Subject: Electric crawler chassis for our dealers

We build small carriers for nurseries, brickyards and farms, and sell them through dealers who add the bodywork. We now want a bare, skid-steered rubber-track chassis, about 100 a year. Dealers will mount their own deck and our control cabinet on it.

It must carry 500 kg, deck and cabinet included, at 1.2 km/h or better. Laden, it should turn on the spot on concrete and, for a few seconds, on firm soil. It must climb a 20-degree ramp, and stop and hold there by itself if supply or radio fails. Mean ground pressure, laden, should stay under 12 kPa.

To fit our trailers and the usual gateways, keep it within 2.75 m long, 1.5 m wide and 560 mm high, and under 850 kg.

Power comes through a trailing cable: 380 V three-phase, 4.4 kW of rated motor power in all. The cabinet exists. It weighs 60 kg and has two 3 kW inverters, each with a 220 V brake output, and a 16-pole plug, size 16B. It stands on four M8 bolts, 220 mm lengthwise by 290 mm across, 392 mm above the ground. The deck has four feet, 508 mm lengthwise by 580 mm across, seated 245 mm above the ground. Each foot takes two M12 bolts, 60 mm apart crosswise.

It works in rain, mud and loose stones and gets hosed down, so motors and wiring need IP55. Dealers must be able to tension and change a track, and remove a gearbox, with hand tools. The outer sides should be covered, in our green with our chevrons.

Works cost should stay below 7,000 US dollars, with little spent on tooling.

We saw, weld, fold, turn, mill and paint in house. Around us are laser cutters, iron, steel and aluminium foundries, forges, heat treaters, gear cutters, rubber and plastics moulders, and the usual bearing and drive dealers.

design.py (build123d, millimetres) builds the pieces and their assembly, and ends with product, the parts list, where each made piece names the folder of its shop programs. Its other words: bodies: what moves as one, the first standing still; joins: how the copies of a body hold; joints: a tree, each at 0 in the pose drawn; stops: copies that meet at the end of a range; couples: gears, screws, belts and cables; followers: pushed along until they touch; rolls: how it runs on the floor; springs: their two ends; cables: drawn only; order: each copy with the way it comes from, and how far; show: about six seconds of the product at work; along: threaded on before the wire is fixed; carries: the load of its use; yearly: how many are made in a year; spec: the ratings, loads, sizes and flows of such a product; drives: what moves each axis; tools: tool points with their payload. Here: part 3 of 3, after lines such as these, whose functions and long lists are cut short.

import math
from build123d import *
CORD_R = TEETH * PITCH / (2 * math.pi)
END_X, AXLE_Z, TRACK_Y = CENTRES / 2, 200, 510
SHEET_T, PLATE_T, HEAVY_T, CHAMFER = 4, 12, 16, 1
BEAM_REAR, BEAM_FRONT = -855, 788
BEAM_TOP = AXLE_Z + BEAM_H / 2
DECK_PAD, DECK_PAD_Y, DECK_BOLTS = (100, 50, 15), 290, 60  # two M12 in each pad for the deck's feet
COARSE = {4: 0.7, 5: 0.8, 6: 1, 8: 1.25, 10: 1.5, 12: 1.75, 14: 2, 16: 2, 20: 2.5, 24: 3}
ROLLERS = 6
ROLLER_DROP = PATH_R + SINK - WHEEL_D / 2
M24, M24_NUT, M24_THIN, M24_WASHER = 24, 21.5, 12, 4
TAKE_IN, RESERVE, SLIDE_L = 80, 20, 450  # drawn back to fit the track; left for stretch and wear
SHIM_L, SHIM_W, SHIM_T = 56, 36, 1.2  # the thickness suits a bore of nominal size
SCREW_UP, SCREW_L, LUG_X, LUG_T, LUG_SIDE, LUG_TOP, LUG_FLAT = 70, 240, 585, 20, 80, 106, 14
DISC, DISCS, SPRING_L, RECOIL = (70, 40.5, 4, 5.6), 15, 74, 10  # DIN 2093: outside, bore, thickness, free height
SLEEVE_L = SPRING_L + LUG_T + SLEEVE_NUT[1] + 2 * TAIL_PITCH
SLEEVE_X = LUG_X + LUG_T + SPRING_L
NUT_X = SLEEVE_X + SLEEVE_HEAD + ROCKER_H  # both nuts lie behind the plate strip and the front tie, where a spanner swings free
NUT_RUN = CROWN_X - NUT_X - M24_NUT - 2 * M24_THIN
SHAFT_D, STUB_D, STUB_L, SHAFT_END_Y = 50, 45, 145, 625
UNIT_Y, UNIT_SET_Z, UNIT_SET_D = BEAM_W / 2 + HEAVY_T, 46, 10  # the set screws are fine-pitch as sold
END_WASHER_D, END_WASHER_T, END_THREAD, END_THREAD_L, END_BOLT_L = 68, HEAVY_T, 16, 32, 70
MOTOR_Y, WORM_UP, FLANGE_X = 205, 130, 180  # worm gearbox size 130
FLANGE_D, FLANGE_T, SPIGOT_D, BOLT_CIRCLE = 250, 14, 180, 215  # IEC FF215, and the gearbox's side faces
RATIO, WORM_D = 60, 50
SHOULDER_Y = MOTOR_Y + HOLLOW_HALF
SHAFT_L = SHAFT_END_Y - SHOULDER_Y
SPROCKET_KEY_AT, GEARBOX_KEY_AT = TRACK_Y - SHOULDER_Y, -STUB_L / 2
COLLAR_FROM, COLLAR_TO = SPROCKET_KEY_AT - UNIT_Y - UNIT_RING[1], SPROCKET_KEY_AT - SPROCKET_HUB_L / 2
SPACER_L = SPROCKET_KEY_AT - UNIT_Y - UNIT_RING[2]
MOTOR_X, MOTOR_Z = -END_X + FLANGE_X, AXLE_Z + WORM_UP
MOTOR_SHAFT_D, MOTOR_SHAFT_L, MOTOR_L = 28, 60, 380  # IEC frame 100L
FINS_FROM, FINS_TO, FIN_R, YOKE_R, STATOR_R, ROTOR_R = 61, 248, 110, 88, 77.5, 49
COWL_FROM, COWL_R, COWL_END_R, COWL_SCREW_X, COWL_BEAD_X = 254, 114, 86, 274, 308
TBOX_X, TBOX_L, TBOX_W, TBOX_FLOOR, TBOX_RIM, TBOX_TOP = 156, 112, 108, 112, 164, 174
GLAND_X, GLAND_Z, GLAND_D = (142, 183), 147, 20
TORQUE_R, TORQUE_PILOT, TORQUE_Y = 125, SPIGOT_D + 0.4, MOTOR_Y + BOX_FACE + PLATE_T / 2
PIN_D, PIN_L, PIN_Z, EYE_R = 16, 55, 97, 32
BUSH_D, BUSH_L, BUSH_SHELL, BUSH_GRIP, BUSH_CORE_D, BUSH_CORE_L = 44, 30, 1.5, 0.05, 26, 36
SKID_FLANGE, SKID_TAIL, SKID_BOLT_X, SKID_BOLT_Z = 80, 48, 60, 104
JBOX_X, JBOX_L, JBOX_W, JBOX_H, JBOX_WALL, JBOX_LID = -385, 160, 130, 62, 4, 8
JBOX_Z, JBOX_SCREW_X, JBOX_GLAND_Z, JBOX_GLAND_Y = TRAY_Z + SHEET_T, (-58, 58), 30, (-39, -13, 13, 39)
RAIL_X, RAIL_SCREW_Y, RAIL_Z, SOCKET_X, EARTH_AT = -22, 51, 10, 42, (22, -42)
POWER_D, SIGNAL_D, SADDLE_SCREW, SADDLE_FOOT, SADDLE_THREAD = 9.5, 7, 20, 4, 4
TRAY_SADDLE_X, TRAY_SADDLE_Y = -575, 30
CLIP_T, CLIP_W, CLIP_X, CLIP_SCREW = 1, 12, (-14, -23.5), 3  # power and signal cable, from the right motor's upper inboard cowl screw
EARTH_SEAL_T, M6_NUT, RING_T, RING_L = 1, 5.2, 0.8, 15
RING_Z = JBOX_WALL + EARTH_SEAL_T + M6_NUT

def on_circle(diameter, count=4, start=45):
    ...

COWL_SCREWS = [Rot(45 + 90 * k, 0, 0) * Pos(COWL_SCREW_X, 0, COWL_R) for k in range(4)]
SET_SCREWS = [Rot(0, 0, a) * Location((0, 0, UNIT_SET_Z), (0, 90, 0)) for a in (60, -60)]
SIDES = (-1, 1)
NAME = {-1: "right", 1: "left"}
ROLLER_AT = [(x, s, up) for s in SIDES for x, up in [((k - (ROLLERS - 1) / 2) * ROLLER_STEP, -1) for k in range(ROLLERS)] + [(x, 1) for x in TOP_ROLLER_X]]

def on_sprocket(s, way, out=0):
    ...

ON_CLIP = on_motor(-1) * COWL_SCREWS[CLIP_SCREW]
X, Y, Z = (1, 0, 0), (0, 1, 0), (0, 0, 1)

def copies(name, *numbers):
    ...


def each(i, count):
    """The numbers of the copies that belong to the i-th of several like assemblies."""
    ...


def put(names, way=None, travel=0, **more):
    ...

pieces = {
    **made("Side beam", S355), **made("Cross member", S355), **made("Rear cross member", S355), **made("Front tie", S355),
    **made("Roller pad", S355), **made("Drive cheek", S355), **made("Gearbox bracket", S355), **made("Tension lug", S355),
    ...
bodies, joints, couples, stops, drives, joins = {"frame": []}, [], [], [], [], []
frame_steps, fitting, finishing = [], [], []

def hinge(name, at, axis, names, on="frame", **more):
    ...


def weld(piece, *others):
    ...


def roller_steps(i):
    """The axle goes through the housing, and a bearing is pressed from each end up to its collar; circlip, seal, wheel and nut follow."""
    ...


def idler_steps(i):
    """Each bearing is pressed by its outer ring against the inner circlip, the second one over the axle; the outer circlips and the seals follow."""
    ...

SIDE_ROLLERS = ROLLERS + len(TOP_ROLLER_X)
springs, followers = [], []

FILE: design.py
for i, s in enumerate(SIDES, 1):
    side, y, out, inward = NAME[s], s * TRACK_Y, (0, s, 0), (0, -s, 0)
    two = list(each(i, 2))
    inner, outer = two[::-1] if s < 0 else two
    beam, belt = f"Side beam-{i}", f"Track-{i}"

    # Track frame
    pads, arms, strips = copies("Roller pad", *each(i, 2 * SIDE_ROLLERS)), [f"Rear plate arm-{i}", *copies("Plate arm", *two)], copies("Plate strip", *each(i, 3))
    weld(beam, *pads, *copies("Drive cheek", *two), f"Tension lug-{i}", *arms[1:], "Cross member-1", "Cross member-2", "Front tie-1")
    joins += [[shim, beam, "weld"] for shim in copies("Slide shim", *each(i, 4))]  # TIG along the front edge, dressed flush; the play is checked after it
    weld(arms[0], f"Drive cheek-{outer}")
    weld("Rear cross member-1", f"Drive cheek-{inner}", *copies("Gearbox bracket", *two))
    weld(f"Cross member-{i}", *copies("Deck pad", *two))
    for gusset in copies("Lug gusset", *two):
        weld(gusset, beam, f"Tension lug-{i}")
    for arm, strip in zip(arms, strips):
        weld(arm, strip)
    frame_steps += [{"group": f"{side} track frame", "steps": [
        put([beam]), put(pads[:2 * ROLLERS], (0, 0, -1), 20), put(pads[2 * ROLLERS:], Z, 20), put([f"Drive cheek-{inner}"], inward, 20), put([f"Drive cheek-{outer}"], out, 20),
        put([f"Tension lug-{i}"], Z, 60), put([f"Lug gusset-{inner}"], inward, 20), put([f"Lug gusset-{outer}"], out, 20), put(arms, out, 20), put(strips, out, 20)]}]
    posts = copies("Rack post", *two)
    weld(f"Rack sill-{i}", "Cross member-1", "Cross member-2", *posts)
    weld("Rack back-1", posts[0], f"Rack rail-{i}")
    weld(posts[1], f"Rack rail-{i}")

    # Drive: motor, worm, wheel, key, shaft, key, sprocket, track
    drive = f"{side} sprocket"
    hinge(drive, (-END_X, y, AXLE_Z), Y, [*[f"{name}-{i}" for name in ("Sprocket", "Drive shaft", "Sprocket key", "Gearbox key", "Spacer", "Worm wheel", "End washer", "End lock washer", "End bolt")],
                                          *copies("Bearing insert", *two), *copies("Set screw", *each(i, 4))])
    hinge(f"{side} motor", (MOTOR_X, s * MOTOR_Y, MOTOR_Z), X, [f"Motor rotor-{i}", f"Worm-{i}"])
    couples.append({"follows": f"{side} motor", "drive": drive, "ratio": RATIO, "between": [f"Worm-{i}", f"Worm wheel-{i}"], "unit": True})
    joins += [[f"Sprocket-{i}", f"Drive shaft-{i}", "press"], [f"Bush shell-{i}", f"Torque arm-{i}", "press"]]
    # 14.5 N m x 60 x 0.7 rated, 2.2 times that at pull-out, and 860 N m from rest, where the worm gives 0.45; 1450 rpm / 60.
    drives.append({"joint": drive, "by": [f"Motor stator-{i}", f"Motor rotor-{i}"], "rated": 600, "peak": 1300, "speed": 145, "brake": True})

    # Tensioner and idler
    fork = [f"Fork tube-{i}", f"Fork crown-{i}", *copies("Fork arm", *two)]
    weld(fork[1], fork[0], *fork[2:])
    recoil, slide, nut, lug = f"{side} recoil", f"{side} tensioner", f"{side} tension nut", f"Tension lug-{i}"
    # A stone under the track pushes idler, fork, screw, nut and sleeve back against the disc springs.
    bodies[recoil] = [f"{name}-{i}" for name in ("Spring sleeve", "Sleeve nut", "Cone seat", "Ball washer")]
    joints.append({"name": recoil, "type": "slide", "on": "frame", "moves": recoil, "at": [LUG_X, y, AXLE_Z + SCREW_UP], "axis": X, "range": [-RECOIL, 0]})
    springs.append({"copy": f"Recoil spring-{i}", "from": ["frame", [LUG_X + LUG_T, y, AXLE_Z + SCREW_UP]], "to": [recoil, [SLEEVE_X, y, AXLE_Z + SCREW_UP]]})
    stops += [{"joint": recoil, "at": 0, "between": [f"Sleeve nut-{i}", lug]}, {"joint": recoil, "at": -RECOIL, "between": [f"Spring sleeve-{i}", lug]}]
    bodies[slide] = [*fork, f"Tension screw-{i}", f"Jam nut-{i}", f"Idler axle-{i}", *[c for name in ("Idler bearing inner", "Idler washer", "Idler nut") for c in copies(name, *two)]]
    # A new track is taut at 0; the slide goes on to RESERVE only as the track wears, or with the track off.
    joints.append({"name": slide, "type": "slide", "on": recoil, "moves": slide, "at": [BEAM_FRONT, y, AXLE_Z], "axis": X, "range": [-TAKE_IN, RESERVE]})
    per_mm = 360 / COARSE[M24]
    bodies[nut] = [f"Tension nut-{i}", f"Lock nut-{i}"]
    joints.append({"name": nut, "type": "screw", "on": slide, "moves": nut, "at": [NUT_X, y, AXLE_Z + SCREW_UP], "axis": X, "pitch": COARSE[M24],
                   "range": [-RESERVE * per_mm, NUT_RUN * per_mm], "holds_by": [f"Tension nut-{i}", f"Ball washer-{i}"]})
    followers.append({"joint": slide, "between": [f"Tension nut-{i}", f"Ball washer-{i}"], "toward": -1})
    stops += [{"joint": slide, "at": -TAKE_IN, "between": [fork[1], beam]}, {"joint": nut, "at": NUT_RUN * per_mm, "between": [f"Lock nut-{i}", f"Jam nut-{i}"]},
              {"joint": slide, "at": RESERVE, "between": [fork[0], f"Stop screw-{i}"]}]
    hinge(f"{side} idler", (END_X, y, AXLE_Z), Y, [f"Idler-{i}", *copies("Idler bearing outer", *two), *copies("Idler seal", *two), *copies("Idler circlip", *each(i, 4))], on=slide)
    couples.append({"follows": f"{side} idler", "drive": drive, "between": [f"Idler-{i}", f"Sprocket-{i}"], "belt": belt})
    fitting += [
        put([f"Recoil spring-{i}"], Z, 80), put([f"Spring sleeve-{i}"], X, SLEEVE_L + 2), put([f"Sleeve nut-{i}"], (-1, 0, 0), 14.5),
        {"group": f"{side} fork", "steps": [put([fork[1]]), put([fork[0]], (-1, 0, 0), 20), *[put([arm], (0, way, 0), 20) for arm, way in zip(fork[2:], SIDES)]]},
        put([f"@{side} fork"], X, SLIDE_L), put([f"Stop screw-{i}"], inward, 20), put([f"Grease nipple-{i}"], out, 10),
        put([f"Cone seat-{i}", f"Ball washer-{i}"], Z, 60), *[put([f"{name} nut-{i}"], Z, 60) for name in ("Tension", "Lock", "Jam")], put([f"Tension screw-{i}"], X, SCREW_L),
        {"group": f"{side} idler", "steps": idler_steps(i)}, put([f"@{side} idler"], X, 180),
        *[put([f"{name}-{n}"], (0, way, 0), 45) for n, way in zip(two, SIDES) for name in ("Idler washer", "Idler nut")]]

    for k, n in enumerate(each(i, SIDE_ROLLERS), 1):
        x, _, up = ROLLER_AT[n - 1]
        name, ends = f"{side} roller {k}" if up < 0 else f"{side} top roller {k - ROLLERS}", list(each(n, 2))
        hinge(name, (x, y, AXLE_Z + up * ROLLER_DROP), Y, [f"Roller axle-{n}", *[c for piece in ("Roller bearing inner", "Roller wheel", "Wheel washer", "Wheel nut") for c in copies(piece, *ends)]])
        couples.append({"follows": name, "drive": drive, "between": [f"Roller wheel-{ends[0]}", f"Sprocket-{i}"], "belt": belt})
        fitting += [{"group": name, "steps": roller_steps(n)}, put([f"@{name}"], (0, 0, up), 120), *[put(copies(piece, *ends), (0, 0, up), 35) for piece in ("Roller washer", "Roller bolt")]]

    def bearing_unit_steps(n, way, *path):
        return [put([f"Bearing unit-{n}", f"Bearing insert-{n}"], path=path), *[put([f"{piece}-{k}"], way, 60) for k in each(n, 4) for piece in ("Unit washer", "Unit bolt")]]

    # The parts of a gearbox come as one unit; its lip seals are drawn free, so they overlap the shafts that they press on.
    gearbox = [*[f"{name}-{i}" for name in ("Gearbox housing", "Gearbox cover", "Input flange", "Worm", "Worm wheel", "Worm tail bearing", "Worm head bearing", "Input seal", "Breather", "Oil plug")],
               *copies("Output bearing", *two), *copies("Output seal", *two)]
    motor = [*[f"{name}-{i}" for name in ("Motor frame", "Motor stator", "Motor rotor", "Motor brake", "Fan cowl", "Terminal lid", "Terminal board", "Brake rectifier")],
             *copies("Motor bearing", *two), *copies("Motor gland", *two)]
    fitting += [
        {"group": f"{side} shaft", "steps": [put([f"Drive shaft-{i}"]), put([f"Sprocket key-{i}"], X, 15), put([f"Sprocket-{i}"], out, SHAFT_L - COLLAR_TO)]},
        put([f"@{side} shaft"], (-1, 0, 0), 240), *bearing_unit_steps(inner, inward, [0, -s * (SPROCKET_KEY_AT - UNIT_Y + STUB_L + 1), 0], [-300, 0, 0]), *bearing_unit_steps(outer, out, [0, s * 70, 0]),
        put([f"Spacer-{i}"], inward, SPACER_L + STUB_L), put([f"Gearbox key-{i}"], X, 15),
        {"group": f"{side} torque arm", "steps": [put([f"Torque arm-{i}"]), put([f"Bush {part}-{i}" for part in ("shell", "rubber", "core")], out, BUSH_CORE_L)]},
        {"group": f"{side} gearbox", "steps": [put(gearbox), put([f"@{side} torque arm"], out, 20), *[put(copies(piece, *each(i, 4)), out, 35) for piece in ("Gearbox washer", "Gearbox bolt")]]},
        put([f"@{side} gearbox"], path=[[0, -s * (STUB_L + TORQUE_Y + PLATE_T / 2 - SHOULDER_Y + 1), 0], [-400, 0, 0]]),
        *[put([f"{piece}-{i}"], inward, END_BOLT_L + 2) for piece in ("End washer", "End lock washer", "End bolt")],
        *[put([f"{piece}-{i}"], inward, PIN_L + 2) for piece in ("Arm washer", "Arm bolt")],
        # The shaft is locked last, once the end bolt has drawn its collar to the inner bearing and it turns freely.
        *[put([f"Set screw-{4 * (i - 1) + 2 * e + k}"], (on_sprocket(s, way) * at).z_axis.direction, 12) for e, way in enumerate(SIDES) for k, at in enumerate(SET_SCREWS, 1)]]
    finishing += [{"group": f"{side} motor", "steps": [put(motor), *([put(["Cable clip-1"], ON_CLIP.z_axis.direction, 15)] if s < 0 else []),
                                                        *[put([f"Cowl screw-{k}"], at.z_axis.direction, 15) for k, at in zip(each(i, 4), COWL_SCREWS)]]},
                  put([f"@{side} motor"], path=[[MOTOR_SHAFT_L + 2, 0, 0], [0, 0, 300]]),
                  *[put([f"{piece}-{k}"], path=[[travel, 0, 0], [0, 2 * u, max(v, 0)]]) for k, (u, v) in zip(each(i, 4), on_circle(BOLT_CIRCLE)) for piece, travel in (("Motor washer", 10), ("Motor bolt", 31))],
                  put([f"Skid plate-{i}"], (0, 0, -1), SKID_FLANGE),
                  *[put(copies(piece, *each(n, 2)), (0, way, 0), 35) for n, way in zip(two, SIDES) for piece in ("Skid washer", "Skid bolt")]]

weld("Cable tray-1", "Rear cross member-1", "Cross member-1")
order = [
    *frame_steps,
    {"group": "rear cross member", "steps": [put(["Rear cross member-1"]), put(copies("Gearbox bracket", 1, 2, 3, 4), (0, 0, -1), 60)]},
    put(["@right track frame"]), put([*copies("Cross member", 1, 2), "Front tie-1"], Y, 20), put(["@rear cross member"], Y, 20), put(["@left track frame"], Y, 20),
    put(["Cable tray-1"], Z, 80), put(copies("Deck pad", 1, 2, 3, 4), Z, 20), put(copies("Rack sill", 1, 2), Z, 20), put(copies("Rack post", 1, 2, 3, 4), Z, 20), put(["Rack back-1"], Z, 20), put(copies("Rack rail", 1, 2), Z, 50),
    *[put(copies("Slide shim", *each(i, 4)), X, SHIM_L + 2) for i in (1, 2)],
    *fitting,
    put(["Junction box-1"], Z, 100), put([*copies("Box screw", 1, 2), "Earth stud-1"], (0, 0, -1), 30),
    *[put([f"Earth {piece}-1"], Z, 70) for piece in ("washer", "nut", "ring", "lock nut")],
    put(copies("Box gland", 1, 2, 3, 4), (-1, 0, 0), 12), put(["Terminal strip-1"], Z, 70), put(copies("Rail screw", 1, 2), Z, 70),
    put(["Junction lid-1"], Z, 20), put(copies("Lid screw", 1, 2, 3, 4), Z, 20), put(["Socket-1"], Z, 25), put(copies("Socket screw", 1, 2, 3, 4), Z, 15),
    put(copies("Cable saddle", 1, 2), Z, 30), put(copies("Saddle screw", 1, 2, 3, 4), Z, 12),
    *finishing,
    *[step for i, s in enumerate(SIDES, 1) for step in (
        put([f"Track-{i}"], in_place="wound"),  # an endless track, levered over the wheels from the side with the idler drawn back
        put([f"Side plate-{i}"], (0, s, 0), 20), put(copies("Plate screw", *each(i, 6)), (0, s, 0), 15))],
]


def run(d, finish, *points):
    return {"d": d, "finish": finish, "through": [["frame", list(at), list(way)] for at, way in points]}


def motor_cable(s, k):
    """k = 0 is a motor's power cable, k = 1 the one for its brake and thermal protector. Both come down on the inboard side."""
    d, beside = (POWER_D, SIGNAL_D)[k], (-5.5, 6)[k]
    x, y, z = MOTOR_X + GLAND_X[k], s * MOTOR_Y, MOTOR_Z + GLAND_Z
    drop, floor, down, right = y - s * (FIN_R + 14), JBOX_Z + d / 2 + 0.3, (0, 0, -1), (0, -1, 0)
    lane, gland, wall = s * TRAY_SADDLE_Y - beside, JBOX_GLAND_Y[s + 2 - k], JBOX_X - JBOX_L / 2
    points = [((x, y - 18, z), right)]
    if s > 0:
        points += [((x, drop + 44, z), right), ((x, drop, z - 44), down), ((x, drop, MOTOR_Z - 10), down), ((x + 22, (drop + lane) / 2, floor + 55), (0.5, -0.5, -1))]
    else:  # round the terminal box and over the motor into the clip: the free length is too short to reach the track
        clip, mouth, bend = (ON_CLIP * Pos(CLIP_X[k], 0, POWER_D / 2 + CLIP_T)).position, y - TBOX_W / 2 - 18, 3.4 * d
        points += [((x, mouth, z), right), ((x + bend, mouth - bend, z), X), ((clip.X - bend, mouth - bend, z), X), ((clip.X, mouth, z - 2), (0, 1, -0.1)),
                   ((clip.X, y + 10, MOTOR_Z + COWL_R + 14), (0, 1, -0.25)), (clip, (0, 1, -1)), ((clip.X - 22, drop + 12, MOTOR_Z + 10), (-0.4, 0.35, -1)),
                   ((clip.X - 55, lane - 8, floor + 62), (0, 0.25, -1))]
    points += [((TRAY_SADDLE_X - 12, lane, floor), X), ((TRAY_SADDLE_X + 10, lane, floor), X), ((wall - 28, gland, JBOX_Z + JBOX_GLAND_Z), X),
               ((JBOX_X + RAIL_X - 21, gland, JBOX_Z + JBOX_GLAND_Z), X)]
    return run(d, "black rubber", *points)


# The control cabinet is a unit of its own and is left out; its cable plugs into Socket-1. It holds the isolator, a 16 A breaker,
# an earth-leakage breaker, the contactor, two 3 kW inverters with overload trip and braking resistors, a 2 A fuse for the brakes,
# the 24 V supply, the radio receiver, the stop relay and the stop buttons.
# Rails and circuits, all from Socket-1 (16 A a pole) over the terminal strip:
#   3 x 0..380 V from the right inverter, 5 A rated, 11 A peak: poles 1-3, screened 4G1.5 cable, terminal board of the right motor
#   3 x 0..380 V from the left inverter, 5 A rated, 11 A peak: poles 9-11, screened 4G1.5 cable, terminal board of the left motor
#   220 V AC from each inverter's brake relay, 0.4 A: poles 4-5 and 12-13, screened 4 x 0.75 cable, rectifier and coil of that motor's brake
#   220 V AC, 0.1 A, through the bimetal protector of each winding to the contactor's coil: poles 6-7 and 14-15, the other pair of that cable,
#     the two small terminals of that motor's board. No low-voltage circuit leaves the cabinet.
#   Earth: the socket's earth contact, the strip, the earth stud on the frame, and the fourth core of each power cable
#   Screens: clamped all round in the EMC glands at both ends, and led on through the metal box and the socket's housing
# The fans ride on the rotors, and there are no encoders. A stop button, a hot winding or loss of radio drops the contactor,
# which cuts both inverters and both brake coils, so that the springs apply the brakes.
STRIP_FRONT, SOCKET_UNDER = JBOX_X + RAIL_X + 21, JBOX_Z + JBOX_H + JBOX_LID - 20
cables = [
    *[motor_cable(s, k) for s in SIDES for k in (0, 1)],  # through each motor's own two glands
    *[run(5, finish, ((STRIP_FRONT, y, SOCKET_UNDER - 28), X), ((JBOX_X + SOCKET_X - 6, y, SOCKET_UNDER), Z))
      for y, finish in zip((-27, -9, 9, 27), ("brown plastic", "blue plastic") * 2)],
    run(3, "green plastic", ((STRIP_FRONT, EARTH_AT[1] + 1, JBOX_Z + RING_Z + 3), X), ((JBOX_X + EARTH_AT[0] - RING_L + 5, EARTH_AT[1], JBOX_Z + RING_Z + 2.5), X)),
]
STRIDE = 1000
STRIDE_TURN = round(math.degrees(STRIDE / CORD_R))

product = {
    "name": "Electric rubber-track chassis",
    "yearly": 100,
    "pieces": pieces, "bodies": bodies, "joins": joins, "joints": joints, "stops": stops, "couples": couples, "followers": followers, "springs": springs, "drives": drives,
    "rolls": {"along": X, "wheels": []},
    # The buyer's deck is bolted to the four pads on the cross members (8 x M12), and the cabinet to the rack between them (4 x M8).
    "tools": [{"on": "Cross member-1", "at": [0, 0, BEAM_TOP + DECK_PAD[2]], "payload_kg": 500}],
    "carries": [{"on": copies("Deck pad", 1, 2, 3, 4), "newtons": 4900}],
    "cables": cables, "order": order,
    "show": [{"move": {"roll": STRIDE, "right sprocket": STRIDE_TURN, "left sprocket": STRIDE_TURN}, "seconds": 3},
             {"move": {"roll": 0, "right sprocket": 0, "left sprocket": 0}, "seconds": 3}],
    "spec": {"size": [2458, 1330, 506], "grams": 650000, "volts": 380, "watts": 4400,
             # Rated torque, and the pull of both runs on an idler in reverse: 2 x (4.1 kN + 2 kN of preload)
             "loads": [{"joint": "right sprocket", "newton_metres": 600}, {"on": "Idler-1", "newtons": 12200, "way": [-1, 0, 0], "at": [END_X, -TRACK_Y, AXLE_Z]}]},
}
